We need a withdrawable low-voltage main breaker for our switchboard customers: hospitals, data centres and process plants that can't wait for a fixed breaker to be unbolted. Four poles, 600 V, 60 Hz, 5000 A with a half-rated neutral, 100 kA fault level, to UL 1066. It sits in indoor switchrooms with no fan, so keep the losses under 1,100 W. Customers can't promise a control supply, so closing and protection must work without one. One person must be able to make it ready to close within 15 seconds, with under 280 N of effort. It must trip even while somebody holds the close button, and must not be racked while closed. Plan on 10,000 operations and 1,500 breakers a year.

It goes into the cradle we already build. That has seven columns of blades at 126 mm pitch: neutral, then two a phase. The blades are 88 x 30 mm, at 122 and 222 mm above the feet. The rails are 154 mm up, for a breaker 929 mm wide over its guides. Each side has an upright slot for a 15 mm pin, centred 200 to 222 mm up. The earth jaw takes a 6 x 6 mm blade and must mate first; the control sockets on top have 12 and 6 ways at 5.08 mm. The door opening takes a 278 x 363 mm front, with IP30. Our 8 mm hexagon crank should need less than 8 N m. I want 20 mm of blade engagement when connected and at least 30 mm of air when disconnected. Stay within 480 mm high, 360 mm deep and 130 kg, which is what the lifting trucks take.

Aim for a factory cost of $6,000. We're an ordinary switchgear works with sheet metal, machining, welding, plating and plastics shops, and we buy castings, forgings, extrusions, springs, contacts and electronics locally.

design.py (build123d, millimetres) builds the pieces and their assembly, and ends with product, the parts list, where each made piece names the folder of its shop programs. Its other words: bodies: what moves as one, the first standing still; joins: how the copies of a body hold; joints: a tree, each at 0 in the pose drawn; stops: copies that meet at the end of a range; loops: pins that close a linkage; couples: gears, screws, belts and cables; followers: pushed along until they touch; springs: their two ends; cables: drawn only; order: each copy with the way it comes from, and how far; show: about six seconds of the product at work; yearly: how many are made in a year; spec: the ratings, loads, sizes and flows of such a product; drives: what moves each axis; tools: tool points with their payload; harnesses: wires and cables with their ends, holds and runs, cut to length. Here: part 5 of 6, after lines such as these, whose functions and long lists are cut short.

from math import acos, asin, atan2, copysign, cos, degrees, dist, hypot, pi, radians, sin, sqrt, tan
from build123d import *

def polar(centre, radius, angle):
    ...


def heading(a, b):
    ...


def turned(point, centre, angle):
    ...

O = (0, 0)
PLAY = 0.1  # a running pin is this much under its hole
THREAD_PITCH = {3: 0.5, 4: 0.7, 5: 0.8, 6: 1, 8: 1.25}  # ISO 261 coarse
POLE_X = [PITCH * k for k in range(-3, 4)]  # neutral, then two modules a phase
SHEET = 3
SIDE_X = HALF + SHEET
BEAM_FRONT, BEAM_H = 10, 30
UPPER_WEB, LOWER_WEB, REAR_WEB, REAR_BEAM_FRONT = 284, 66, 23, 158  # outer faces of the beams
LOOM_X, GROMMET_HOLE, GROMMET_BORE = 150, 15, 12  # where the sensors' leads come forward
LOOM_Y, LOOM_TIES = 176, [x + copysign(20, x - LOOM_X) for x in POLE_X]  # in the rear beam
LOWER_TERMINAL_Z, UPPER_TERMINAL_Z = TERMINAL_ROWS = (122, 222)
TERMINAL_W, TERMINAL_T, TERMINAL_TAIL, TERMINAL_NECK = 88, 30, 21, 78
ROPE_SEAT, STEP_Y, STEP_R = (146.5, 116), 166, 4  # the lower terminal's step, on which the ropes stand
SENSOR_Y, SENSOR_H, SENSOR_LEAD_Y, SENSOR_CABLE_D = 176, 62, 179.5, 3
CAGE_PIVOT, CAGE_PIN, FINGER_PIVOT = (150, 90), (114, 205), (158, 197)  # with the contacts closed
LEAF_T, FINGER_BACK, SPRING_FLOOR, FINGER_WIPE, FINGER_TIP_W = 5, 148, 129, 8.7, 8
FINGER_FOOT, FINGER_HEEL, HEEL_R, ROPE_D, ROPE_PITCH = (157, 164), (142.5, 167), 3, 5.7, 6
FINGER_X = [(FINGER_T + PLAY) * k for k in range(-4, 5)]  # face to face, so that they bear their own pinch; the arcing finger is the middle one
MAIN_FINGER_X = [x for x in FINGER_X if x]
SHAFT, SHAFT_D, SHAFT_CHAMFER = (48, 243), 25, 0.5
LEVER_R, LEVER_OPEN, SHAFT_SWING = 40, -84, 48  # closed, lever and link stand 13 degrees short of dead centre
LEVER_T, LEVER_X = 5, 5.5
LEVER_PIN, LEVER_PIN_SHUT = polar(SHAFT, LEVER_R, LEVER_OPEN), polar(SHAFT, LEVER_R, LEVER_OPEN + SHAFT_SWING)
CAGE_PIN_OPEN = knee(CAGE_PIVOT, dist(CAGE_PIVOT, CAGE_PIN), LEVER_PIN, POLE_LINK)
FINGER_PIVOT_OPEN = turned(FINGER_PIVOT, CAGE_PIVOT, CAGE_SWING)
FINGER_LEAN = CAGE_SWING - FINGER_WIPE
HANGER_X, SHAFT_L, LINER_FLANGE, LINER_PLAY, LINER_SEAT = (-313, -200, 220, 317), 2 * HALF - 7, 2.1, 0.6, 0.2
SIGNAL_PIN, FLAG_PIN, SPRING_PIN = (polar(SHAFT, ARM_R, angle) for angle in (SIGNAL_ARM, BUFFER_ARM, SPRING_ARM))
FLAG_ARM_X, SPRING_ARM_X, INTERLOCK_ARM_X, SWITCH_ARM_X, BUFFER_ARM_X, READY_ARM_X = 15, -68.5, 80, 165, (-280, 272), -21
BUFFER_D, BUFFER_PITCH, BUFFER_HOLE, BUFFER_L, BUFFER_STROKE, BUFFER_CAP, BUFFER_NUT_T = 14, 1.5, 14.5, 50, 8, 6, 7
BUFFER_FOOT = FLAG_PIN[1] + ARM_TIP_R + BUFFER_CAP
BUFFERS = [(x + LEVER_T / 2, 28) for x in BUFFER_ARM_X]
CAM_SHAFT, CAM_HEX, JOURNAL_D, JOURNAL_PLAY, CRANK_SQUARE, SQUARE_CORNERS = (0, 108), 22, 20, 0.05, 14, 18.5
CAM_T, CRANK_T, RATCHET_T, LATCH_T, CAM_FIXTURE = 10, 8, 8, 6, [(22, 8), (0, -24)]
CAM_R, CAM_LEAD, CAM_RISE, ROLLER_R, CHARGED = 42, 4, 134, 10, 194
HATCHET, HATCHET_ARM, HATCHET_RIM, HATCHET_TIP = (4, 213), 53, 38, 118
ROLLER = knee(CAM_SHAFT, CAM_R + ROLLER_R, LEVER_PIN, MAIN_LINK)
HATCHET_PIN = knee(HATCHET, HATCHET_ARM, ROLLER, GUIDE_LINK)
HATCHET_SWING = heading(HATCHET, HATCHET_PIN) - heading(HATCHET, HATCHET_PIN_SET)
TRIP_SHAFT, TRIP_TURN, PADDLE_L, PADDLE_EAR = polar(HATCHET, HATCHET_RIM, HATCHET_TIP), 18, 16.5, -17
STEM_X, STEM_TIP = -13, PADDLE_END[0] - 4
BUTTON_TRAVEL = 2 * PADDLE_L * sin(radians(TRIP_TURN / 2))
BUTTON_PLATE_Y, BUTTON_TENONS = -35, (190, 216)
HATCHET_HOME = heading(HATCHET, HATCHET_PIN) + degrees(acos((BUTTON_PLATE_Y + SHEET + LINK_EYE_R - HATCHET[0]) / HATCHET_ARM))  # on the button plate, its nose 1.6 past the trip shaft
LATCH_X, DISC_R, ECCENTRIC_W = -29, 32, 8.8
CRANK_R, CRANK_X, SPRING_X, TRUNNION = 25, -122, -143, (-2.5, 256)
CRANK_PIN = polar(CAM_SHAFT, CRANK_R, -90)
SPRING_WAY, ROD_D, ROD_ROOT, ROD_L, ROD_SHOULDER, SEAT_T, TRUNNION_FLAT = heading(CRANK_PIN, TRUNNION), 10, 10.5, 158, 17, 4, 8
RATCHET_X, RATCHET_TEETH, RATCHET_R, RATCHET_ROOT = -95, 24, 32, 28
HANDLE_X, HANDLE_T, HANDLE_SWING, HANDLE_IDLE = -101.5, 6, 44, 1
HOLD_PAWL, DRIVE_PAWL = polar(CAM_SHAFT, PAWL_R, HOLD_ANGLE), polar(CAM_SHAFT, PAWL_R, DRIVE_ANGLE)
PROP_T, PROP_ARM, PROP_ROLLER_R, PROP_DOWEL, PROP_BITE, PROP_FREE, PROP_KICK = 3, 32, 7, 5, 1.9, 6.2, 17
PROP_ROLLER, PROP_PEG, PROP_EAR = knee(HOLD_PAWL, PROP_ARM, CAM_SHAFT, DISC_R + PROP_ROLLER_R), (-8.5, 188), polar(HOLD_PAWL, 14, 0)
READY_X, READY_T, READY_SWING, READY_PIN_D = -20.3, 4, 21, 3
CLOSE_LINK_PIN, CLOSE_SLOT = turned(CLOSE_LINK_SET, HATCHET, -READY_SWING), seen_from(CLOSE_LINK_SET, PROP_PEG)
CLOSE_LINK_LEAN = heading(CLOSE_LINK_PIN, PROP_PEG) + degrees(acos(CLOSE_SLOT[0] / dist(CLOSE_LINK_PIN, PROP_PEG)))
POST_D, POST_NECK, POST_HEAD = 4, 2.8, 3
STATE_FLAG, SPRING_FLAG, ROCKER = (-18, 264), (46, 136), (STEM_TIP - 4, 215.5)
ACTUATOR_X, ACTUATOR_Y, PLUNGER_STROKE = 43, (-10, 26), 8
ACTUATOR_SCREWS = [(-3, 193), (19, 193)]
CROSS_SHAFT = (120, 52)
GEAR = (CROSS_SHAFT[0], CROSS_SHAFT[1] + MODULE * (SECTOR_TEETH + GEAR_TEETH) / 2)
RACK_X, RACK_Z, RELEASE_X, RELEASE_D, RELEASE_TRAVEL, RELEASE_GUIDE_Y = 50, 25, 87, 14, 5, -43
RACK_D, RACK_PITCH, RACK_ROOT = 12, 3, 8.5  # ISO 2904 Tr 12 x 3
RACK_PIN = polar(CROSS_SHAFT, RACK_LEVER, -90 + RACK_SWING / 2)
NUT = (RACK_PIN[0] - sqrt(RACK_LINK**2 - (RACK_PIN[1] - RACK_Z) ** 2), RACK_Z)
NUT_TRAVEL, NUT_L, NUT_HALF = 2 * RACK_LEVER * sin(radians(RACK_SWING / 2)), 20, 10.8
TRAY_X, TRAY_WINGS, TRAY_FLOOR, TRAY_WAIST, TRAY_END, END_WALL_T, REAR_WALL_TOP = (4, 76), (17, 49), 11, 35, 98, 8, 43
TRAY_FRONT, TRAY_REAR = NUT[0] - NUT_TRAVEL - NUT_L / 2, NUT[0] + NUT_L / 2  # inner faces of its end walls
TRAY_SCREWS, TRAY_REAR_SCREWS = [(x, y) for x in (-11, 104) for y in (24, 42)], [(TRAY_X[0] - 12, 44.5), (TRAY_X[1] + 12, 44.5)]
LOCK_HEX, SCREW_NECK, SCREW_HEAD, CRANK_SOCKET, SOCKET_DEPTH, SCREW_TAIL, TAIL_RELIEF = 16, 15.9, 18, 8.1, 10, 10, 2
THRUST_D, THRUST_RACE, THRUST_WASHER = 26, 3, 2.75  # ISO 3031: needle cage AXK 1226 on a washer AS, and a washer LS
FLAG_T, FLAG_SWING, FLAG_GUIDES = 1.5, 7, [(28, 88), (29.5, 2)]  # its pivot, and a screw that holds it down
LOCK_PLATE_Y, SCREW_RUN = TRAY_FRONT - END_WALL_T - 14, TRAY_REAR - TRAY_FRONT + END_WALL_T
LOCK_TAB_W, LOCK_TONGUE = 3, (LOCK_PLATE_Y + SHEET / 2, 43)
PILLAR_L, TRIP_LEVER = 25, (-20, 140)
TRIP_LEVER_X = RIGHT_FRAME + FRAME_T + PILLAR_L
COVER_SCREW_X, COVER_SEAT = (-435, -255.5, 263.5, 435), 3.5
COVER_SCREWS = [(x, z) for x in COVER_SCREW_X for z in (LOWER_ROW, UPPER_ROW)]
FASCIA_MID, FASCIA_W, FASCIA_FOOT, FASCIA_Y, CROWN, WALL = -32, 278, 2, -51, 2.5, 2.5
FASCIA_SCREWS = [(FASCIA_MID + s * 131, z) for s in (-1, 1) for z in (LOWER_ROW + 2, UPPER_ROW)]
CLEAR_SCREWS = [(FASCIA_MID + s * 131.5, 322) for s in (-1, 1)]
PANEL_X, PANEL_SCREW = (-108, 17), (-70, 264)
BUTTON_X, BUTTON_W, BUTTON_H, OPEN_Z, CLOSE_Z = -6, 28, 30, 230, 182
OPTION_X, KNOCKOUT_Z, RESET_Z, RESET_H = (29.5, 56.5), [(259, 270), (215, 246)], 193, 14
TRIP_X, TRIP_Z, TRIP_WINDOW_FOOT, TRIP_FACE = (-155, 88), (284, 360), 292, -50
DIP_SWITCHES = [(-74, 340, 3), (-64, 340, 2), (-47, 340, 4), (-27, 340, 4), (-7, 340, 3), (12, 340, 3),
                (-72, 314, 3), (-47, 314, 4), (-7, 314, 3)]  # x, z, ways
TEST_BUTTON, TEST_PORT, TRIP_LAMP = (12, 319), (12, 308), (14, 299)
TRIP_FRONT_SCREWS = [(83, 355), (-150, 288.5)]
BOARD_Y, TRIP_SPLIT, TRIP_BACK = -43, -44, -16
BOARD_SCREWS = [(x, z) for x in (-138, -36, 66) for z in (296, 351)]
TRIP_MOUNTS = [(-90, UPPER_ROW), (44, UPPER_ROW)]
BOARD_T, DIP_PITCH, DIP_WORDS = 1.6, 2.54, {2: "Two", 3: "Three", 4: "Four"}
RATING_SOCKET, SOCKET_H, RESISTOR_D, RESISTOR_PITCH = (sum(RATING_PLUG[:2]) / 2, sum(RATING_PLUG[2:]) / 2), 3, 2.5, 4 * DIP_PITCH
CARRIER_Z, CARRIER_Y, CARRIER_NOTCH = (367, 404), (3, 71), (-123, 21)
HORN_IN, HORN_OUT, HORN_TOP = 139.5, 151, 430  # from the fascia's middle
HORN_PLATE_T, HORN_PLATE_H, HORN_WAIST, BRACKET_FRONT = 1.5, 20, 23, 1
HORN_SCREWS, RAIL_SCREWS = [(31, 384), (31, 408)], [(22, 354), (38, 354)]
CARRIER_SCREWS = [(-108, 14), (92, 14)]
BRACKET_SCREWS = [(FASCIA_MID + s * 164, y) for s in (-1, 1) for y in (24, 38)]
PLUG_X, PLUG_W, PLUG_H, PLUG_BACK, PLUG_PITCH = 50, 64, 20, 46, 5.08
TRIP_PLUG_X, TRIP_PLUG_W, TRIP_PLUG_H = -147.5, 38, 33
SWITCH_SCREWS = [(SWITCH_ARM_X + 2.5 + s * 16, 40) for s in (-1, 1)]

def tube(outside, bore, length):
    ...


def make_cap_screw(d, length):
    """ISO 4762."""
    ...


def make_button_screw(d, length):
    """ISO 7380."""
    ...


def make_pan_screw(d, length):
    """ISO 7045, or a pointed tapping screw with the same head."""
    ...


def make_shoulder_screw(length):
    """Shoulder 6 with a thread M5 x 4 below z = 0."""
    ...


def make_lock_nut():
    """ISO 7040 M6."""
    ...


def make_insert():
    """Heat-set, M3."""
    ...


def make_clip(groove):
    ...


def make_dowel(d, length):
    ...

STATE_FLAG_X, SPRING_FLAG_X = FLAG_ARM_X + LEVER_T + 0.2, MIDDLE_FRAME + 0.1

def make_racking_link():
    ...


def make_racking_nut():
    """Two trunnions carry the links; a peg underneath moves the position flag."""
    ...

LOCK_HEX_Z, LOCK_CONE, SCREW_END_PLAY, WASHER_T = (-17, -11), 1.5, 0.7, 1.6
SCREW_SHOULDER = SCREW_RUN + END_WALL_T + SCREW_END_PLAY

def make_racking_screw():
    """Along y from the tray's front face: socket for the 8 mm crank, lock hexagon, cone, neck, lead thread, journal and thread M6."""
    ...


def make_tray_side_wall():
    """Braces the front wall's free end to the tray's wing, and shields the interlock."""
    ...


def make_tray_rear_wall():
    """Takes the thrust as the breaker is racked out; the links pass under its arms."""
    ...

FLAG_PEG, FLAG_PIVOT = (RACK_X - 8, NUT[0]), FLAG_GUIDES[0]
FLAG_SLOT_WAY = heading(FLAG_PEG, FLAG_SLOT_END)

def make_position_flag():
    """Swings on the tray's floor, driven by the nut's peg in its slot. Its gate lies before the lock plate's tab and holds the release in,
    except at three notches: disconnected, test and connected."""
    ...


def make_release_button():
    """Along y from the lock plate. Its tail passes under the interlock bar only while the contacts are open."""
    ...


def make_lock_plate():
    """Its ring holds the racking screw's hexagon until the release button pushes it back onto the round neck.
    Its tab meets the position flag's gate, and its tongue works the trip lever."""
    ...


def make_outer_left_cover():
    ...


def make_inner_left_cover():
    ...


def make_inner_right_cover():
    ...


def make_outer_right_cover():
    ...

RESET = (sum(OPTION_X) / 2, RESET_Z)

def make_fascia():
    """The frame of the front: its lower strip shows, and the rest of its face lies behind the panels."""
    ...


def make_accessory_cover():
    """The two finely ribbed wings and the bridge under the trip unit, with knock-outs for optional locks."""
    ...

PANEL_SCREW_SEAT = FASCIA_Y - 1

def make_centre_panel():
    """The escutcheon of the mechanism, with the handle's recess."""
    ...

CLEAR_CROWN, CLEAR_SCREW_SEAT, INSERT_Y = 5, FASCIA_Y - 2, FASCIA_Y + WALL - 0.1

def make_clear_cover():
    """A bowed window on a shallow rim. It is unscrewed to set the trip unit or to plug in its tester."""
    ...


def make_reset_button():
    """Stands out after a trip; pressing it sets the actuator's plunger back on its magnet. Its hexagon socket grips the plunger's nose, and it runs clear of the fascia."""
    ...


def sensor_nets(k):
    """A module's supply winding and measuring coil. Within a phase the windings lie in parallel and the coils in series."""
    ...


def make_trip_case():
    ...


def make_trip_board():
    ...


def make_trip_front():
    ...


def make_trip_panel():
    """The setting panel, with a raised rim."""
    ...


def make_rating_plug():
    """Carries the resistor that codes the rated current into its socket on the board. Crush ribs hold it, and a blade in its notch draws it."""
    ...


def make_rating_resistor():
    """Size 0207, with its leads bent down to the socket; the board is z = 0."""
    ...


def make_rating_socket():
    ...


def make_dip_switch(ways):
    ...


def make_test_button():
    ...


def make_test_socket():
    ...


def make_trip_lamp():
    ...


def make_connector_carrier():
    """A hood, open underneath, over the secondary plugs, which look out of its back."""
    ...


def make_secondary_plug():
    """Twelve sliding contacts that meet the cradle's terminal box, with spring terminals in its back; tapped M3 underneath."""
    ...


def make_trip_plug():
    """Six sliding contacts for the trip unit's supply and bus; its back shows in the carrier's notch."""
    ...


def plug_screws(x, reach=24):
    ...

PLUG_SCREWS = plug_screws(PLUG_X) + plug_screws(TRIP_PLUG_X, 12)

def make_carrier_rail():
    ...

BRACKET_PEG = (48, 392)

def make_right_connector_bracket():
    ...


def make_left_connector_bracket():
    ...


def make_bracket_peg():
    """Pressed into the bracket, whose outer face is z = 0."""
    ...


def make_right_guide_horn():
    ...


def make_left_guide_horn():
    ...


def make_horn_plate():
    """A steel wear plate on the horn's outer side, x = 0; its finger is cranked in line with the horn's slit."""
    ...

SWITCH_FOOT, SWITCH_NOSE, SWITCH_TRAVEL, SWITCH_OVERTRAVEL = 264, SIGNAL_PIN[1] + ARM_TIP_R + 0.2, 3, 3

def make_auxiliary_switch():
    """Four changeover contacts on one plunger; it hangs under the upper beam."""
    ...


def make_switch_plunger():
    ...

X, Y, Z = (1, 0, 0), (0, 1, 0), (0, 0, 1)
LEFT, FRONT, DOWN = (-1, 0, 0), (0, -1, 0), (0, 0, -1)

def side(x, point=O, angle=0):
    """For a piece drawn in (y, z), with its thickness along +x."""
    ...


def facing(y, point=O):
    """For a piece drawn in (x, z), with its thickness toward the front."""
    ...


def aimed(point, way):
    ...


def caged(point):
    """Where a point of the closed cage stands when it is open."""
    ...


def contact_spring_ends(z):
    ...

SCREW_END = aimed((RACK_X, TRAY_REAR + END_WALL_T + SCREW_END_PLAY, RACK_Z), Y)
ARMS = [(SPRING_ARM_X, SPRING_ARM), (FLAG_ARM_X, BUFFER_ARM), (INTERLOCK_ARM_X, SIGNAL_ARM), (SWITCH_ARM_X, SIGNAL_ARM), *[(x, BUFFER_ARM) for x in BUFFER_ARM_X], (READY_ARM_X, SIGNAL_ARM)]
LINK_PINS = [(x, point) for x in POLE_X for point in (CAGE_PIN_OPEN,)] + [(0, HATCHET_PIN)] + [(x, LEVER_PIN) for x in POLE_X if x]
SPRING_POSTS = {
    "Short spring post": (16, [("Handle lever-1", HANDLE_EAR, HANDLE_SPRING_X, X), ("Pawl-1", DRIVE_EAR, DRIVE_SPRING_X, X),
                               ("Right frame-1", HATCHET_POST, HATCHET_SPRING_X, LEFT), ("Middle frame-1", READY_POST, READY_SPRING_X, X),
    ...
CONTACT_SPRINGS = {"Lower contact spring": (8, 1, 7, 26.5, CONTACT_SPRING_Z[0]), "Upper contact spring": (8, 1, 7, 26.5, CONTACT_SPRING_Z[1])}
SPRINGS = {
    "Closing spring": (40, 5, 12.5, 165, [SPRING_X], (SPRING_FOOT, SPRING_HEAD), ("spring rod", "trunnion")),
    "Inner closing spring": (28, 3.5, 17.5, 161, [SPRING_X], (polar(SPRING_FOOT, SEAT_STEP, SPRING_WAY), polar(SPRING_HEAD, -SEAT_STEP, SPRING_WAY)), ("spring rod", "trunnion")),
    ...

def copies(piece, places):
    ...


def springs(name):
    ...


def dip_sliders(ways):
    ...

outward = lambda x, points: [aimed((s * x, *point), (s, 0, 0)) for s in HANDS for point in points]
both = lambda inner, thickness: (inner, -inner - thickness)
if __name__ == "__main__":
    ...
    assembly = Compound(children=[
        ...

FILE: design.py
        side(RELEASE_X + 7) * make_tray_side_wall(),  # Tray side wall-1
        facing(TRAY_REAR + END_WALL_T) * make_tray_rear_wall(),  # Tray rear wall-1
        *copies(make_button_screw(6, 12), [aimed((*point, LOWER_WEB - 2 * SHEET), DOWN) for point in TRAY_SCREWS] + [facing(REAR_BEAM_FRONT - SHEET, point) for point in TRAY_REAR_SCREWS]),  # Tray screw
        Pos(RACK_X, TRAY_FRONT - END_WALL_T, RACK_Z) * Rot(-90, 0, 0) * make_racking_screw(),  # Racking screw-1
        facing(TRAY_FRONT - END_WALL_T, (RACK_X, RACK_Z)) * tube(THRUST_D, RACK_D + PLAY, THRUST_RACE),  # Thrust bearing-1
        facing(TRAY_FRONT - END_WALL_T - THRUST_RACE, (RACK_X, RACK_Z)) * tube(THRUST_D, RACK_D + PLAY, THRUST_WASHER),  # Thrust bearing washer-1
        SCREW_END * tube(12, 6.4, WASHER_T),  # Racking screw washer-1
        SCREW_END * Pos(0, 0, WASHER_T) * make_lock_nut(),  # Racking screw nut-1
        side(RACK_X, NUT) * make_racking_nut(),  # Racking nut-1
        Pos(*FLAG_PEG, RACK_Z - 13.6) * make_dowel(3, 8),  # Flag peg-1
        *copies(make_racking_link(), [side(RACK_X + u, NUT, heading(NUT, RACK_PIN)) for u in both(11, 4)]),  # Racking link
        *copies(make_clip(8), [side(RACK_X + u, NUT, -90) for u in both(15.1, 1)]),  # Nut clip
        Pos() * make_position_flag(),  # Position flag-1
        *copies(make_shoulder_screw(FLAG_T + 2 * PLAY), [Pos(*point, TRAY_FLOOR) for point in FLAG_GUIDES]),  # Flag guide screw
        aimed((RELEASE_X, LOCK_PLATE_Y, RACK_Z), Y) * make_release_button(),  # Release button-1
        facing(LOCK_PLATE_Y + SHEET, (RELEASE_X, RACK_Z)) * make_lock_plate(),  # Lock plate-1
        facing(TRAY_FRONT + 0.7, (RELEASE_X, RACK_Z)) * Rot(0, 0, -90) * make_clip(6),  # Release clip-1
        *springs("Release spring"),  # Release spring

        Pos() * make_outer_left_cover(),  # Outer left cover-1
        Pos() * make_inner_left_cover(),  # Inner left cover-1
        Pos() * make_inner_right_cover(),  # Inner right cover-1
        Pos() * make_outer_right_cover(),  # Outer right cover-1
        *copies(make_button_screw(4, 10), [facing(COVER_SEAT, point) for point in COVER_SCREWS]),  # Cover screw
        Pos() * make_fascia(),  # Fascia-1
        *copies(make_pan_screw(4, 8), [facing(BEAM_FRONT - 3, point) for point in FASCIA_SCREWS]),  # Fascia screw
        Pos() * make_accessory_cover(),  # Accessory cover-1
        Pos() * make_centre_panel(),  # Centre panel-1
        facing(PANEL_SCREW_SEAT, PANEL_SCREW) * make_pan_screw(4.2, 13),  # Panel screw-1
        Pos() * make_clear_cover(),  # Clear cover-1
        *copies(make_insert(), [facing(INSERT_Y, point) for point in CLEAR_SCREWS]),  # Clear cover insert
        *copies(make_pan_screw(3, 10), [facing(CLEAR_SCREW_SEAT, point) for point in CLEAR_SCREWS]),  # Clear cover screw
        Pos(RESET[0], 0, RESET_Z) * make_reset_button(),  # Reset button-1

        Pos() * make_trip_case(),  # Trip case-1
        *copies(make_pan_screw(4, 8), [facing(BEAM_FRONT - 3, point) for point in TRIP_MOUNTS]),  # Trip case screw
        facing(BOARD_Y + BOARD_T) * make_trip_board(),  # Trip board-1
        *copies(make_pan_screw(2.9, 9.5), [facing(BOARD_Y, point) for point in BOARD_SCREWS]),  # Board screw
        *copies(make_dip_switch(2), [facing(BOARD_Y, dip[:2]) for dip in DIP_SWITCHES if dip[2] == 2]),  # Two-way DIP switch
        *copies(make_dip_switch(3), [facing(BOARD_Y, dip[:2]) for dip in DIP_SWITCHES if dip[2] == 3]),  # Three-way DIP switch
        *copies(make_dip_switch(4), [facing(BOARD_Y, dip[:2]) for dip in DIP_SWITCHES if dip[2] == 4]),  # Four-way DIP switch
        *dip_sliders(2),  # Two-way DIP slider
        *dip_sliders(3),  # Three-way DIP slider
        *dip_sliders(4),  # Four-way DIP slider
        facing(BOARD_Y, TEST_BUTTON) * make_test_button(),  # Test button-1
        facing(BOARD_Y, TEST_PORT) * make_test_socket(),  # Test socket-1
        facing(BOARD_Y, TRIP_LAMP) * make_trip_lamp(),  # Trip lamp-1
        Pos() * make_trip_front(),  # Trip front-1
        Pos() * make_trip_panel(),  # Trip panel-1
        Pos() * make_rating_plug(),  # Rating plug-1
        facing(BOARD_Y, RATING_SOCKET) * make_rating_resistor(),  # Rating resistor-1
        facing(BOARD_Y, RATING_SOCKET) * make_rating_socket(),  # Rating socket-1
        *copies(make_pan_screw(2.9, 9.5), [facing(TRIP_FACE + 3, point) for point in TRIP_FRONT_SCREWS]),  # Trip front screw

        Pos() * make_connector_carrier(),  # Connector carrier-1
        Pos() * make_carrier_rail(),  # Carrier rail-1
        *copies(make_pan_screw(3.5, 13), [aimed((*point, CARRIER_Z[0] - 2), DOWN) for point in CARRIER_SCREWS]),  # Carrier screw
        Pos(PLUG_X, 0, CARRIER_Z[0]) * make_secondary_plug(),  # Secondary plug-1
        Pos(TRIP_PLUG_X, 0, CARRIER_Z[0]) * make_trip_plug(),  # Trip plug-1
        *copies(make_pan_screw(3, 8), [aimed((*point, CARRIER_Z[0] - 2), DOWN) for point in PLUG_SCREWS]),  # Plug screw
        Pos(FASCIA_MID, 0, 0) * make_right_connector_bracket(),  # Right connector bracket-1
        Pos(FASCIA_MID, 0, 0) * make_left_connector_bracket(),  # Left connector bracket-1
        *copies(make_cap_screw(5, 6), [Pos(*point, UPPER_WEB + SHEET + 2) for point in BRACKET_SCREWS]),  # Bracket screw
        *copies(make_pan_screw(4, 8), [Pos(FASCIA_MID, 0, 0) * place for place in outward(HORN_OUT + 2, RAIL_SCREWS)]),  # Rail screw
        *copies(make_bracket_peg(), [Pos(FASCIA_MID, 0, 0) * place for place in outward(HORN_OUT + 2, [BRACKET_PEG])]),  # Bracket peg
        Pos(FASCIA_MID, 0, 0) * make_right_guide_horn(),  # Right guide horn-1
        Pos(FASCIA_MID, 0, 0) * make_left_guide_horn(),  # Left guide horn-1
        *copies(make_horn_plate(), [Pos(FASCIA_MID, 0, HORN_SCREWS[1][1]) * Rot(0, turn, 0) * Pos(HORN_OUT, 0, 0) for turn in (0, 180)]),  # Horn plate
        *copies(make_pan_screw(3.5, 9.5), [Pos(FASCIA_MID, 0, 0) * place for t, point in zip((2, HORN_PLATE_T), HORN_SCREWS) for place in outward(HORN_OUT + t, [point])]),  # Horn screw
        Pos(SWITCH_ARM_X + LEVER_T / 2, 0, 0) * make_auxiliary_switch(),  # Auxiliary switch-1
        aimed((SWITCH_ARM_X + LEVER_T / 2, SIGNAL_PIN[0], SWITCH_NOSE), Z) * make_switch_plunger(),  # Switch plunger-1
        *copies(make_pan_screw(4, 8), [Pos(*point, UPPER_WEB + SHEET) for point in SWITCH_SCREWS]),  # Switch screw
    ])


# Product

def made(material, finish, *names, **words):
    return {name: {"folder": name.lower().replace(" ", "_"), "material": material, "finish": finish, **words} for name in names}


def bought(article, *names, **words):
    return {name: {"bought": article, "finish": "zinc steel", **words} for name in names}


def thread(d, start, end, male=False, pitch=None):
    return {"male": male, "d": d, "pitch": pitch or THREAD_PITCH[d], "from": start, "to": end}


def each(name, count, batch=0):
    """The names of count copies: the first of them, or those of a later module."""
    return [f"{name}-{batch * count + k + 1}" for k in range(count)]


def one(name, batch=0):
    return f"{name}-{batch + 1}"


def ones(*names):
    return [one(name) for name in names]


def hinge(name, on, point, span=None, x=0, **words):
    return {"name": name, "type": "hinge", "on": on, "moves": name, "at": (x, *point), "axis": X, **({"range": span} if span else {}), **words}


def slide(name, on, at, axis, span, **words):
    return {"name": name, "type": "slide", "on": on, "moves": name, "at": at, "axis": axis, "range": span, **words}


def pinned(first, second, point, x=0, **words):
    return {"between": [first, second], "at": (x, *point), "axis": X, **words}


def follower(joint, own, other, toward):
    return {"joint": joint, "between": [own, other], "toward": toward}


def stop(joint, at, *between):
    return {"joint": joint, "at": at, "between": between}


def put(names, way=None, travel=30):
    return {"put": [names] if isinstance(names, str) else names, **({"from": way, "travel": travel} if way else {})}


def led(names, *path):
    return {**put(names), "path": path}


def slant(angle):
    return (0, *polar(O, 1, angle))


def hook_on(name, turn):
    """A tension spring is stretched and brought in sideways."""
    *_, xs, ends, _ = SPRINGS[name]
    return put(each(name, len(xs)), slant(heading(*ends) + turn), 130)


def with_pressed(piece):
    """The first steps of a group: a piece, and its spring posts or clinch nuts pressed in."""
    return [put(piece), *[put(post, way) for post, holder, way in POSTS + CLINCH_NUTS if holder == piece]]


def group(name, *steps):
    return {"group": name, "steps": list(steps)}


N = len(POLE_X)
POLES = list(enumerate(POLE_X))
OUTER_LINK_PINS = range(N + 1, len(LINK_PINS))
GREY, DARK, PALE = "#555350 plastic", "#333333 plastic", "#dcd9cf plastic"
YELLOW_ZINC, PALE_ZINC = "#b8a46c zinc steel", "#b3aa88 zinc steel"
DAMPER = f"hydraulic shock absorber M{BUFFER_D} x {BUFFER_PITCH}, stroke {BUFFER_STROKE}, 20 J"
ACTUATOR = f"magnetic latching trip solenoid actuator 12 V, {PLUNGER_STROKE} mm, 40 N"

PIECES = {
    **made("steel DC01", "#c9c3b2 zinc steel", "Right side plate", "Left side plate", "Upper beam", "Lower beam", "Rear beam", "Position flag"),
    **made("steel DC01", "nickel", "Arc runner", "Front runner", "Arc plate"),
    **made("steel DC01", "zinc steel", "Button plate", "Interlock bar", "Trip lever", "Carrier rail", "Loom guard"),
    **made("steel DC01", YELLOW_ZINC, "Earth bracket"),
    **made("steel DC01", PALE_ZINC, "Right connector bracket", "Left connector bracket", "Horn plate"),
    **made("mild steel S235", "zinc steel", "Tie bar", "Nut plate", "Shaft hanger", "Right frame", "Middle frame", "Left frame", "Spring cheek", "Long cam sleeve", "Short cam sleeve",
           "End cam sleeve", "Prop sleeve", "Ready sleeve", "Latch sleeve", "Hatchet sleeve", "Pawl sleeve", "Trip paddle", "Ready lever", "Close link"),
    **made("structural steel S355", "zinc steel", "Main shaft", "Pole lever", "Shaft arm", "Racking link", "Main link", "Guide link",
           "Spring crank", "Crank pin", "Spring rod", "Rod eye", "Closing prop", "Lock plate"),
    **made("structural steel S355", "blackened steel", "Handle lever", "Guide stop"),
    **made("structural steel S355", YELLOW_ZINC, "Right racking gear", "Left racking gear", "Tray front wall", "Tray rear wall"),
    **made("structural steel S355", PALE_ZINC, "Racking sector", "Cross shaft", "Racking lever"),
    **made("case-hardening steel 16MnCr5", "blackened steel", "Closing cam", "Ratchet wheel", "Latch disc", "Pawl", "Hatchet", "Prop roller", "Trip shaft", "Roller"),
    # 42CrMo4 is bought quenched and tempered
    **made("alloy steel 42CrMo4", "zinc steel", "Cam shaft", "Toggle pin", "Pawl pin", "Frame pin", "Prop pin", "Spring bar", "Spring pin", "Trunnion"),
    **made("alloy steel 42CrMo4", PALE_ZINC, "Drive pin"),
    **made("bolt steel 23MnB4", "zinc steel", "Link pin"),
    **made("free-cutting steel 11SMnPb30", YELLOW_ZINC, "Bracket peg"),
    **made("free-cutting steel 11SMnPb30", "zinc steel", "Spring seat", "Release button"),
    **made("cold-heading steel C10C", "zinc steel", "Gear stud", set=True),
    **made("alloy steel 42CrMo4", "blackened steel", "Racking screw", threads=[thread(RACK_D, (0, 0, END_WALL_T), (0, 0, SCREW_RUN - 0.2), True, RACK_PITCH),
                                                                               thread(6, (0, 0, SCREW_SHOULDER + TAIL_RELIEF), (0, 0, SCREW_SHOULDER + SCREW_TAIL), True)]),
    **made("bronze CuSn12", "bronze", "Racking nut", threads=[thread(RACK_D, (-NUT_L / 2, 0, 0), (NUT_L / 2, 0, 0), pitch=RACK_PITCH)]),
    **made("stainless steel 304", "stainless steel", "Cage pivot", "Chute filter"),
    **made("stainless steel 420", "stainless steel", "Finger pin"),
    **made("mild steel S235", YELLOW_ZINC, "Earth blade", "Racking tray", "Tray side wall"),
    **made("copper ETP", "silver", "Upper terminal", "Lower terminal", "Jaw"),
    **made("copper ETP", "copper", "Main finger", "Arcing finger"),
    **made("silver contact AgNi", "silver", "Finger tip"),
    **made("silver contact AgSnO2", "silver", "Fixed tip"),
    **made("tungsten-copper contact", "copper", "Arcing tip", "Runner tip"),
    **made("stainless spring steel 301", "stainless steel", "Jaw spring", flexible=True),
    **made("spring steel", "blackened steel", *CONTACT_SPRINGS, *SPRINGS),
    **made("spring steel", "blackened steel", "Open button spring", "Close button spring", folder="button_spring"),
    **made("BMC", PALE, "Right pole shell", "Left pole shell", "Chute body", "Chute cover"),
    **made("BMC", "#7a2a22 plastic", "Cage"),
    **made("BMC", DARK, "Jaw holder"),
    **made("SMC", "#7a2a22 plastic", "Pole link"),
    **made("GPO-3 laminate", "#a8382c plastic", "Chute cheek"),
    **made("PA6-GF30 V0", DARK, "Right guide block", "Left guide block", "Trip rocker"),
    **made("PA6-GF30 V0", GREY, "Handle grip", "Right guide horn", "Left guide horn"),
    **made("PA6-GF30 V0", "#7c1f1a plastic", "Shaft cap"),
    **made("PA6", "#7c1f1a plastic", "Shaft liner"),
    **made("acetal (POM)", "white plastic", "Flag eccentric"),
    **made("PC V0", GREY, "Outer left cover", "Inner left cover", "Inner right cover", "Outer right cover", "Fascia", "Accessory cover", "Connector carrier"),
    **made("PC V0", "#414143 plastic", "Centre panel"),
    **made("PC V0", DARK, "Trip case", "Trip front", "Rating plug"),
    **made("PC V0", "#4c4c50 plastic", "Trip panel", "Reset button"),
    **made("PC V0", "#c8322a plastic", "Open button", folder="push_button"),
    **made("PC V0", "#2a7d55 plastic", "Close button", folder="push_button"),
    **made("PC V0", "#2a7d55 plastic", "State flag"),
    **made("PC V0", "white plastic", "Spring flag"),
    **made("PC", "clear", "Clear cover"),
    **made("FR4", "green plastic", "Trip board"),
    # screws in metal threads are bought with a locking patch
    **bought("ISO7380 M8x16", "Tie screw"),
    **bought("ISO7380 M6x12", "Side screw", "Earth screw", "Tray screw", "Guide screw"),
    **bought("ISO7380 M5x12", "Bonding screw"),
    **bought("ISO7380 M5x20", "Front chute screw"),
    **bought("ISO7380 M4x10", "Cover screw"),
    **bought("ISO4017 M8x16", "Pole screw"),
    **bought("ISO4762 M6x12", "Hanger screw", "Upper frame screw", "Lower frame screw"),
    **bought("ISO4762 M5x6", "Bracket screw"),
    **bought("ISO4762 M5x10", "Runner screw"),
    **bought("ISO4762 M5x12", "Holder screw"),
    **bought("ISO4762 M5x25", "Rear chute screw"),
    **bought("ISO7045 M4x8", "Fascia screw", "Trip case screw", "Rail screw", "Switch screw", "Guard screw"),
    **bought("ISO7045 M3x8", "Actuator screw", "Plug screw"),
    **bought("TAPPING 4.8x25", "Shell screw"),
    **bought("TAPPING 4.2x13", "Panel screw"),
    **bought("TAPPING 3.5x13", "Grip screw", "Carrier screw"),
    **bought("TAPPING 3.5x9.5", "Horn screw", finish=PALE_ZINC),
    **bought("TAPPING 2.9x9.5", "Board screw", "Trip front screw"),
    **bought("TAPPING 2.9x9.5", "Chute cover screw", finish="blackened steel"),
    **bought("ISO7045 M3x10", "Clear cover screw", finish="blackened steel"),
    **bought("DIN137 M5", "Chute washer", "Holder washer"),
    **bought("ISO7040 M6", "Racking screw nut"),
    **bought("ISO7089 M6", "Racking screw washer"),
    **bought("ISO4032 M5", "Chute nut", "Bonding nut"),
    **bought("CLINCH M6", "Beam nut", "Tray nut", "Hanger nut", "Upper frame nut", "Lower frame nut"),
    **bought("INSERT M3x6", "Clear cover insert", finish="brass"),
    **bought("RIVET 3x8", "Earth rivet", finish=PALE_ZINC),
    **bought("DIN6799 6", "Release clip"),
    **bought("DIN6799 8", "Link clip", "Toggle clip", "Frame clip", "Pawl clip", "Trip shaft clip", "Nut clip"),
    **bought("DIN6799 12", "Crank clip"),
    **bought("DIN6799 12", "Sector clip", finish=PALE_ZINC),
    **{name: {"bought": f"ISO2338 {size}"} for name, size in (("Signal pin", "6x10"), ("Prop peg", "5x20"), ("Prop dowel", "5x14"), ("Crank dowel", "4x30"), ("Seat pin", "4x20"),
                                                             ("Flag peg", "3x8"), ("Plunger pin", "3x10"), ("Paddle dowel", "2.5x14"))},
    **{name: {"bought": f"grooved pin with neck DIN 1469 {POST_D} x {length}", "material": "steel", "finish": "zinc steel"} for name, (length, _) in SPRING_POSTS.items()},
    **{name: {"bought": f"shoulder screw 6 x {length} M5", "material": "steel", "finish": "blackened steel", "threads": [thread(5, (0, 0, 0), (0, 0, -4), True)]}
       for name, length in (("State flag screw", 8), ("Spring flag screw", 4), ("Rocker screw", 8), ("Flag guide screw", 1.7), ("Close link screw", 4.2), ("Trip lever screw", 3.2))},
    **bought("grooved pin ISO 8745 3 x 10", "Ready pin", material="steel"),
    **bought("grooved pin ISO 8745 4 x 28", "Trip pin", material="steel"),
    **bought(f"hexagon spacer M5 x {PILLAR_L}, male and female", "Lever pillar", material="steel",
             threads=[thread(5, (0, 0, 0), (0, 0, -6), True), thread(5, (0, 0, PILLAR_L), (0, 0, PILLAR_L - 8))]),
    **bought("needle thrust bearing AXK 1226 with washers AS and LS", "Thrust bearing", "Thrust bearing washer", material="steel", finish="steel"),
    **bought("flanged plain bush ISO 3547 20 x 23 x 11.5", "Cam shaft bush", "Cross shaft bush", material="bronze", finish="bronze", grams=13),
    **bought("PTFE-lined plain bush ISO 3547 10 x 12 x 10", "Roller bush", material="bronze", finish="bronze", grams=3),
    **bought("plain thrust washer 17 x 30 x 1.9", "Thrust washer", material="bronze", finish="bronze", grams=8),
    **bought("BEARING 6800", "Bearing outer ring", "Bearing inner ring", finish="steel"),
    **bought(DAMPER, "Buffer", material="steel", finish="blackened steel", grams=50, threads=[thread(BUFFER_D, (0, 0, 0), (0, 0, BUFFER_L), True, BUFFER_PITCH)]),
    **bought(DAMPER, "Buffer plunger", material="steel", finish="steel", grams=8),
    **bought(f"ISO4035 M{BUFFER_D}x{BUFFER_PITCH}", "Buffer nut"),
    **bought(f"rubber grommet, bore {GROMMET_BORE}, for a hole {GROMMET_HOLE} in sheet {SHEET}", "Grommet", material="rubber", finish="black rubber", grams=1),
    **bought("current sensor 2500 A, Rogowski coil with supply winding", "Current sensor", material="PBT", finish="black plastic", grams=380),
    **bought(ACTUATOR, "Trip actuator", material="steel", finish="black plastic", grams=75,
             threads=[thread(3, (-11, y, 0), (-5, y, 0)) for y, _ in ACTUATOR_SCREWS]),
    **bought(ACTUATOR, "Trip plunger", material="steel", finish="zinc steel", grams=7),
    **bought("auxiliary switch, 4 changeover, 250 V 5 A", "Auxiliary switch", material="PA6", finish="black plastic", grams=55,
             threads=[thread(4, (x - SWITCH_ARM_X - 2.5, y, UPPER_WEB), (x - SWITCH_ARM_X - 2.5, y, UPPER_WEB - 9)) for x, y in SWITCH_SCREWS]),
    **bought("auxiliary switch, 4 changeover, 250 V 5 A", "Switch plunger", material="acetal", finish="red plastic", grams=1),
    **bought("sliding contact plug, 12 ways at 5.08, 250 V 6 A", "Secondary plug", material="PA6", finish="black plastic", grams=40,
             threads=[thread(3, (*point, 0), (*point, 7)) for point in plug_screws(0)]),
    **bought("sliding contact plug, 6 ways at 5.08, 48 V 2 A", "Trip plug", material="PA6", finish="black plastic", grams=45,
             threads=[thread(3, (*point, 0), (*point, 7)) for point in plug_screws(0, 12)]),
    **{f"{word}-way DIP {name}": {"bought": f"DIP switch, {ways} ways at 2.54", "material": "PBT", "finish": f"{colour} plastic"}
       for ways, word in DIP_WORDS.items() for name, colour in (("switch", "black"), ("slider", "white"))},
    **bought("tactile switch 6 x 6 with cap", "Test button", material="PBT", finish="#9aa3d0 plastic", grams=1),
    **bought("micro USB socket, upright", "Test socket", material="steel", finish="blackened steel"),
    **bought("white lamp 4 mm on a spacer", "Trip lamp", material="PC", finish="white plastic", grams=1),
    **bought("metal film resistor 0207, 4k99, 0.1%", "Rating resistor", material="ceramic", finish="blue plastic"),
    **bought("low socket strip, 5 ways at 2.54", "Rating socket", material="PBT", finish="black plastic"),
}


def fingers(k):
    """The two leaves of each finger."""
    count = len(MAIN_FINGER_X)
    return [*[each("Main finger", 2, k * count + n) for n in range(count)], each("Arcing finger", 2, k)]


def tips(k):
    return [*each("Finger tip", len(MAIN_FINGER_X), k), one("Arcing tip", k)]


BODIES = {
    "frame": ["Upper beam-1"],  # it takes the jaws and the DIP sliders too, which rock and slide
    "handle": [*ones("Handle lever", "Handle grip", "Pawl pin", "Pawl clip"), *each("Grip screw", 2)],
    "drive pawl": ["Pawl-1"],
    "holding pawl": ["Pawl-2"],
    "cam shaft": ones("Cam shaft", "Closing cam", "Ratchet wheel", "Latch disc", "Flag eccentric", "Long cam sleeve", "Short cam sleeve", "End cam sleeve",
                      "Spring crank", "Crank dowel", "Crank pin", "Crank clip"),
    "trunnion": ["Trunnion-1", "Spring seat-2", "Seat pin-1"],
    "spring rod": ones("Spring rod", "Rod eye", "Spring seat"),
    "prop": [*each("Closing prop", 2), *each("Prop dowel", 2), *ones("Prop peg", "Prop roller")],  # the roller turns on its dowel
    "ready lever": ones("Ready lever", "Close link screw"),
    "hatchet": ["Hatchet-1"],
    "guide links": [*each("Guide link", 2), one("Link pin", N), one("Link clip", N)],
    "main links": [*each("Main link", 2), "Roller-1", "Roller bush-1", "Toggle pin-2", "Toggle clip-2"],  # the roller turns on its pin, and all clipped pins float
    "main shaft": [*ones("Main shaft", "Spring pin", "Toggle pin", "Toggle clip"), *each("Pole lever", 2 * N), *each("Shaft arm", len(ARMS)), *each("Signal pin", 2),
                   *[one(name, k) for name in ("Link pin", "Link clip") for k in OUTER_LINK_PINS]],
    "trip shaft": [*ones("Trip shaft", "Ready pin", "Trip pin"), *each("Trip paddle", 2), *each("Paddle dowel", 2), *each("Trip shaft clip", 2), *each("Bearing inner ring", 2)],
    "trip plunger": ones("Trip plunger", "Plunger pin", "Reset button"),
    **{name.lower(): [one(name)] for name in ("Open button", "Close button", "Close link", "Trip rocker", "State flag", "Spring flag", "Interlock bar",
                                              "Switch plunger", "Position flag", "Trip lever")},
    **{f"buffer {k + 1}": [one("Buffer plunger", k)] for k in range(len(BUFFERS))},
    **{f"pole link {k + 1}": [one("Pole link", k)] for k, _ in POLES},
    **{f"cage {k + 1}": [one(name, k) for name in ("Cage", "Link pin", "Link clip")] for k, _ in POLES},
    **{f"fingers {k + 1}": [one("Finger pin", k), *sum(fingers(k), []), *tips(k)] for k, _ in POLES},  # each finger rocks a little by itself
    "release": ones("Release button", "Lock plate", "Release clip"),
    "racking screw": ones("Racking screw", "Thrust bearing washer", "Racking screw washer", "Racking screw nut"),
    "racking nut": [*ones("Racking nut", "Flag peg"), *each("Nut clip", 2)],
    "racking links": [*each("Racking link", 2), "Toggle pin-3", "Toggle clip-3"],
    "cross shaft": ["Cross shaft-1", *each("Racking lever", 2), *each("Racking sector", 2), *each("Sector clip", 2)],
    "right gear": ["Right racking gear-1", "Drive pin-1"],
    "left gear": ["Left racking gear-1", "Drive pin-2"],
}

POSTS = [(one(name, k), holder, way) for name, (_, posts) in SPRING_POSTS.items() for k, (holder, _, _, way) in enumerate(posts)]
FRAMES = ones("Right frame", "Middle frame", "Left frame")
CLINCH_NUTS = [*[(nut, f"{beam} beam-1", way) for k, beam in enumerate(("Upper", "Upper", "Lower", "Rear")) for nut, way in zip(each("Beam nut", 2, k), (LEFT, X))],
               *[(nut, f"{beam} beam-1", way) for k, (beam, way) in enumerate((("Lower", Z), ("Lower", Z), ("Rear", Y))) for nut in each("Tray nut", 2, k)],
               *[(nut, one("Shaft hanger", k), DOWN) for k in range(len(HANGER_X)) for nut in each("Hanger nut", 2, k)],
               *[(nut, frame, DOWN) for k, frame in enumerate([*FRAMES, "Spring cheek-1"]) for nut in each("Upper frame nut", 2, k)],
               *[(nut, frame, Z) for k, frame in enumerate(FRAMES) for nut in each("Lower frame nut", 2, k)]]
for members in BODIES.values():
    members += [post for post, holder, _ in POSTS if holder in members]

JOINS = [
    # contact tips are resistance-brazed with silver filler, not soft-soldered
    *[[tip, one("Upper terminal", k), "solder"] for k, _ in POLES for tip in each("Fixed tip", 2, k)],
    *[[one("Runner tip", k), one("Arc runner", k), "solder"] for k, _ in POLES],
    *[[tip, leaf, "solder"] for k, _ in POLES for leaves, tip in zip(fingers(k), tips(k)) for leaf in leaves],
    # levers, walls, crank pin and spring rod are fillet-welded in jigs; the levers one by one, from the middle outward, each on its outer side
    *[[name, "Main shaft-1", "weld"] for name in each("Pole lever", 2 * N) + each("Shaft arm", len(ARMS))],
    *[[name, "Cross shaft-1", "weld"] for name in each("Racking lever", 2)],
    *[[wall, "Racking tray-1", "weld"] for wall in ones("Tray front wall", "Tray side wall", "Tray rear wall")],
    ["Tray side wall-1", "Tray front wall-1", "weld"],
    ["Crank pin-1", "Spring crank-1", "weld"],
    ["Spring rod-1", "Rod eye-1", "weld"],
    ["Rating resistor-1", "Rating plug-1", "glue"],
    ["Trip panel-1", "Trip front-1", "weld"],  # an ultrasonic weld, drawn without its energy director
    *[[*pair, "press"] for pair in (
        ("Spring pin-1", "Shaft arm-1"), ("Signal pin-1", "Shaft arm-2"), ("Signal pin-2", "Shaft arm-3"), ("Crank dowel-1", "Spring crank-1"), ("Seat pin-1", "Spring seat-2"),
        *[(dowel, cheek) for dowel in ("Prop peg-1", *each("Prop dowel", 2)) for cheek in each("Closing prop", 2)],
        ("Ready pin-1", "Trip paddle-1"), ("Trip pin-1", "Trip paddle-2"), ("Reset button-1", "Trip plunger-1"),
        ("Paddle dowel-1", "Trip paddle-1"), ("Paddle dowel-2", "Trip paddle-2"), ("Flag peg-1", "Racking nut-1"), ("Lock plate-1", "Release button-1"),
        ("Bearing outer ring-1", "Right frame-1"), ("Bearing outer ring-2", "Middle frame-1"),
        ("Plunger pin-1", "Trip plunger-1"), ("Rating plug-1", "Trip front-1"), ("Accessory cover-1", "Fascia-1"), ("Centre panel-1", "Fascia-1"))],
    *[[post, holder, "press"] for post, holder, _ in POSTS + CLINCH_NUTS],  # the posts hold by their grooves and the nuts are clinched
    *[[insert, "Fascia-1", "press"] for insert in each("Clear cover insert", 2)],  # knurled and set hot
    *[[one(name, k), one(f"{hand} {base}"), how] for k, hand in enumerate(("Right", "Left")) for name, base, how in (
        ("Shaft cap", "side plate", "press"), ("Cross shaft bush", "side plate", "press"), ("Gear stud", "side plate", "stake"), ("Cam shaft bush", "frame", "press"),
        ("Drive pin", "racking gear", "press"), ("Guide stop", "guide block", "press"), ("Bracket peg", "connector bracket", "press"))],
]
BOARD_PARTS = ["Two-way DIP switch-1", *each("Three-way DIP switch", 5), *each("Four-way DIP switch", 3), *ones("Test button", "Test socket", "Trip lamp", "Rating socket")]
DIP_SLIDERS = [copy for ways, word in DIP_WORDS.items() for copy in each(f"{word}-way DIP slider", sum(count for *_, count in DIP_SWITCHES if count == ways))]
JOINS += [[name, "Trip board-1", "solder"] for name in BOARD_PARTS]

RACK_TURNS = 360 * NUT_TRAVEL / RACK_PITCH
JOINTS = [
    hinge("handle", "frame", CAM_SHAFT, [0, HANDLE_SWING], HANDLE_X + 3),
    hinge("drive pawl", "handle", DRIVE_PAWL, [-14, 2], RATCHET_X + RATCHET_T / 2),
    hinge("holding pawl", "frame", HOLD_PAWL, [-14, 2], RATCHET_X + RATCHET_T / 2),
    hinge("cam shaft", "frame", CAM_SHAFT, after={"ready lever": 0, "prop": -PROP_KICK}),
    hinge("trunnion", "frame", TRUNNION, [-11, 11], SPRING_X),
    slide("spring rod", "trunnion", (SPRING_X, *TRUNNION), slant(SPRING_WAY), [-PLAY, 2 * CRANK_R]),
    slide("close button", "frame", (STEM_X, BUTTON_PLATE_Y, CLOSE_Z), Y, [0, BUTTON_TRAVEL]),
    slide("open button", "frame", (STEM_X, BUTTON_PLATE_Y, OPEN_Z), Y, [0, BUTTON_TRAVEL]),
    hinge("prop", "frame", HOLD_PAWL, [-PROP_KICK, 0], LATCH_X + LATCH_T / 2, after={"ready lever": 0}),
    hinge("ready lever", "frame", HATCHET, [0, READY_SWING], READY_X + READY_T / 2,
          after={"cam shaft": CHARGED, "prop": 0, "main shaft": 0, "hatchet": -HATCHET_SWING, "trip shaft": -TRIP_TURN}),
    hinge("close link", "ready lever", CLOSE_LINK_PIN, x=STEM_X),
    hinge("hatchet", "frame", HATCHET, [-HATCHET_HOME, 0], after={"cam shaft": CHARGED, "main shaft": 0}),
    hinge("trip shaft", "frame", TRIP_SHAFT, [-TRIP_TURN, 0], after={"cam shaft": CHARGED, "main shaft": 0, "hatchet": -HATCHET_SWING}),
    hinge("main shaft", "frame", SHAFT, [0, SHAFT_SWING], after={"cam shaft": CHARGED, "hatchet": -22}),  # turned by hand, the roller must clear the standing cam
    hinge("main links", "main shaft", LEVER_PIN),
    hinge("guide links", "hatchet", HATCHET_PIN),
    slide("trip plunger", "frame", (ACTUATOR_X, 0, RESET_Z), FRONT, [0, PLUNGER_STROKE]),
    hinge("trip rocker", "frame", ROCKER, x=ACTUATOR_X - 5),
    hinge("state flag", "frame", STATE_FLAG, x=STATE_FLAG_X + 4),

    hinge("spring flag", "frame", SPRING_FLAG, [-9, 1], SPRING_FLAG_X + 2),
    slide("interlock bar", "frame", (RELEASE_X, *SIGNAL_PIN), DOWN, [0, 20]),
    slide("switch plunger", "frame", (SWITCH_ARM_X + LEVER_T / 2, SIGNAL_PIN[0], SWITCH_FOOT), DOWN, [-SWITCH_OVERTRAVEL, SWITCH_TRAVEL]),
    *[slide(f"buffer {k + 1}", "frame", (*point, BUFFER_FOOT), DOWN, [0, BUFFER_STROKE]) for k, point in enumerate(BUFFERS)],
    *[joint for k, x in POLES for joint in (
        hinge(f"pole link {k + 1}", "main shaft", LEVER_PIN, x=x),
        hinge(f"cage {k + 1}", "frame", CAGE_PIVOT, x=x),
        hinge(f"fingers {k + 1}", f"cage {k + 1}", FINGER_PIVOT_OPEN, [0, FINGER_WIPE + 1], x))],
    slide("release", "frame", (RELEASE_X, TRAY_FRONT, RACK_Z), Y, [0, RELEASE_TRAVEL]),
    hinge("trip lever", "frame", TRIP_LEVER, x=TRIP_LEVER_X + SHEET / 2),
    {"name": "position flag", "type": "hinge", "on": "frame", "moves": "position flag", "at": (*FLAG_PIVOT, TRAY_FLOOR + FLAG_T / 2), "axis": Z},
    {"name": "racking screw", "type": "hinge", "on": "frame", "moves": "racking screw", "at": (RACK_X, 0, RACK_Z), "axis": Y, "range": [0, RACK_TURNS],
     "after": {"release": RELEASE_TRAVEL}, "holds_by": ones("Lock plate", "Racking screw")},
    slide("racking nut", "frame", (RACK_X, *NUT), Y, [-NUT_TRAVEL, 0]),
    hinge("racking links", "racking nut", NUT, x=RACK_X),
    hinge("cross shaft", "frame", CROSS_SHAFT),
    hinge("right gear", "frame", GEAR, x=SIDE_X + 4),
    hinge("left gear", "frame", GEAR, x=-SIDE_X - 4),
]

STOPS = [
    *[stop("handle", at, "Handle lever-1", "Prop pin-1") for at in (0, HANDLE_SWING)],
    stop("main shaft", 0, "Shaft arm-5", "Buffer plunger-1"),
    stop("hatchet", -HATCHET_HOME, "Hatchet-1", "Button plate-1"),
    *[stop(name.lower(), at, one(name), other) for name in ("Open button", "Close button") for at, other in ((0, "Fascia-1"), (BUTTON_TRAVEL, "Button plate-1"))],
    stop("release", 0, "Release clip-1", "Tray front wall-1"),
    stop("release", RELEASE_TRAVEL, "Release button-1", "Tray front wall-1"),
    *[stop("racking screw", at, "Racking nut-1", f"Tray {end} wall-1") for at, end in ((0, "rear"), (RACK_TURNS, "front"))],
]

LOOPS = [
    pinned("spring rod", "cam shaft", CRANK_PIN, SPRING_X),
    pinned("guide links", "main links", ROLLER),
    *[pinned(f"pole link {k + 1}", f"cage {k + 1}", CAGE_PIN_OPEN, x) for k, x in POLES],
    pinned("state flag", "main shaft", FLAG_PIN, STATE_FLAG_X + 2, type="slot", along=Y),
    pinned("close link", "prop", PROP_PEG, STEM_X - 1, type="slot", along=slant(CLOSE_LINK_LEAN - 90)),
    pinned("trip lever", "release", LOCK_TONGUE, TRIP_LEVER_X + SHEET / 2, type="slot", along=Z),
    pinned("interlock bar", "main shaft", SIGNAL_PIN, RELEASE_X, type="slot", along=Y),
    pinned("trip rocker", "trip plunger", (ROCKER[0], RESET_Z), ACTUATOR_X - 5, type="slot", along=Z),
    pinned("racking links", "cross shaft", RACK_PIN, RACK_X),
    {"between": ["position flag", "racking nut"], "at": (*FLAG_PEG, TRAY_FLOOR + 1), "axis": Z, "type": "slot", "along": (*polar(O, 1, FLAG_SLOT_WAY), 0)},
]

# The drive pawl turns the ratchet, the cam lifts the roller, the prop and the trip shaft latch, the paddle and the main shaft lift the ready lever,
# the close button pushes its link, and the open button, the rocker and the trip lever turn the trip shaft.
FOLLOWERS = [
    follower("drive pawl", "Pawl-1", "Ratchet wheel-1", 1),
    follower("holding pawl", "Pawl-2", "Ratchet wheel-1", 1),
    follower("spring flag", "Spring flag-1", "Flag eccentric-1", 1),
    follower("switch plunger", "Switch plunger-1", "Shaft arm-4", 1),
    *[follower(f"buffer {k + 1}", one("Buffer plunger", k), one("Shaft arm", k + 4), 1) for k in range(len(BUFFERS))],
    *[follower(f"fingers {k + 1}", one("Arcing tip", k), one("Runner tip", k), -1) for k, _ in POLES],
]

SPRING_ENDS = [
    *[{"copy": one(name, k), "from": [bodies[0], (x, *ends[0])], "to": [bodies[1], (x, *ends[1])]} for name, (*_, xs, ends, bodies) in SPRINGS.items() for k, x in enumerate(xs)],
    *[{"copy": copy, "from": [f"cage {k + 1}", (x + f, *contact_spring_ends(z)[0])], "to": [f"fingers {k + 1}", (x + f, *contact_spring_ends(z)[1])]}
      for name, (*_, z) in CONTACT_SPRINGS.items() for k, x in POLES for copy, f in zip(each(name, len(FINGER_X), k), FINGER_X)],
]
for spring in SPRING_ENDS:
    BODIES[spring["from"][0]].append(spring["copy"])

# Three bare copper ropes of 16 mm2 (DIN 46438) are press-welded between each leaf's foot and the lower terminal's step, staggered from leaf to leaf;
LEAVES = 2 * len(FINGER_X)
ROPES = [((TERMINAL_W - ROPE_D) * (leaf / (LEAVES - 1) - 0.5), ROPE_PITCH * (row + (-1) ** leaf / 4)) for leaf in range(LEAVES) for row in (-1, 0, 1)]
BRAID_TOP = caged(turned(FINGER_FOOT, FINGER_PIVOT, -FINGER_WIPE))
BRAIDS = [{"d": ROPE_D, "finish": "copper", "through": [["frame", (x + u, ROPE_SEAT[0] + v, ROPE_SEAT[1]), Z],
                                                        [f"fingers {k + 1}", (x + u, *polar(BRAID_TOP, v, FINGER_LEAN)), slant(FINGER_LEAN + 90)]]}
          for k, x in POLES for u, v in ROPES]


def leads(copy, at, out, row, pitch):
    return {"on": copy, "by": "lead", "at": at, "out": out, "row": row, "pitch": pitch}


def socket(ref, **words):
    return {"board": "Trip board-1", "ref": ref, **words}


def tie(copy, at, way, **words):
    return {"tie": copy, "at": at, "along": way, **words}


def pole_plug(k, side, mate):
    """One half of the plug pair under a module: its sensor's (-1) or the loom's (1)."""
    outward = copysign(1, POLE_X[k] - LOOM_X)
    return {"by": "Micro-Fit 2x2", "at": (POLE_X[k] + 26 * outward, LOOM_Y - 4, 56), "out": (side * outward, 0, 0), "row": Y, "mates": mate,
            "after": f"@pole {k + 1}", "keyed": "each branch reaches only its own module"}


def sensor_cable(k, start, end, pins=(1, 2, 3, 4)):
    """One pair from a sensor's supply winding and one from its measuring coil, in a jacket that bears the poles' heat."""
    cores = zip(sum(sensor_nets(k), ()), pins, ("brown", "orange", "white", "blue"), (0.1, 0.1, 0.001, 0.001))
    return {"kind": "2x2x0.08 PTFE cable", "d": SENSOR_CABLE_D, "from": start, "to": end,
            "cores": [[net, str(lead + 1), str(pin), colour, amps] for lead, (net, pin, colour, amps) in enumerate(cores)]}


def sensor_tail(k):
    """A sensor's own cable is laid into the parting line before the shell closes."""
    return {
        "name": f"Sensor {k + 1}", "after": f"@moving contact {k + 1}",
        "ends": {"sensor": leads(one("Current sensor", k), (POLE_X[k], SENSOR_LEAD_Y, LOWER_TERMINAL_Z - SENSOR_H / 2), DOWN, X, 1.1),
                 "plug": pole_plug(k, -1, f"Sensor loom.pole {k + 1}")},
        "runs": [["sensor", 50, (POLE_X[k], SENSOR_LEAD_Y, 68), "plug"]],
        "cables": [sensor_cable(k, "sensor", "plug")],
    }
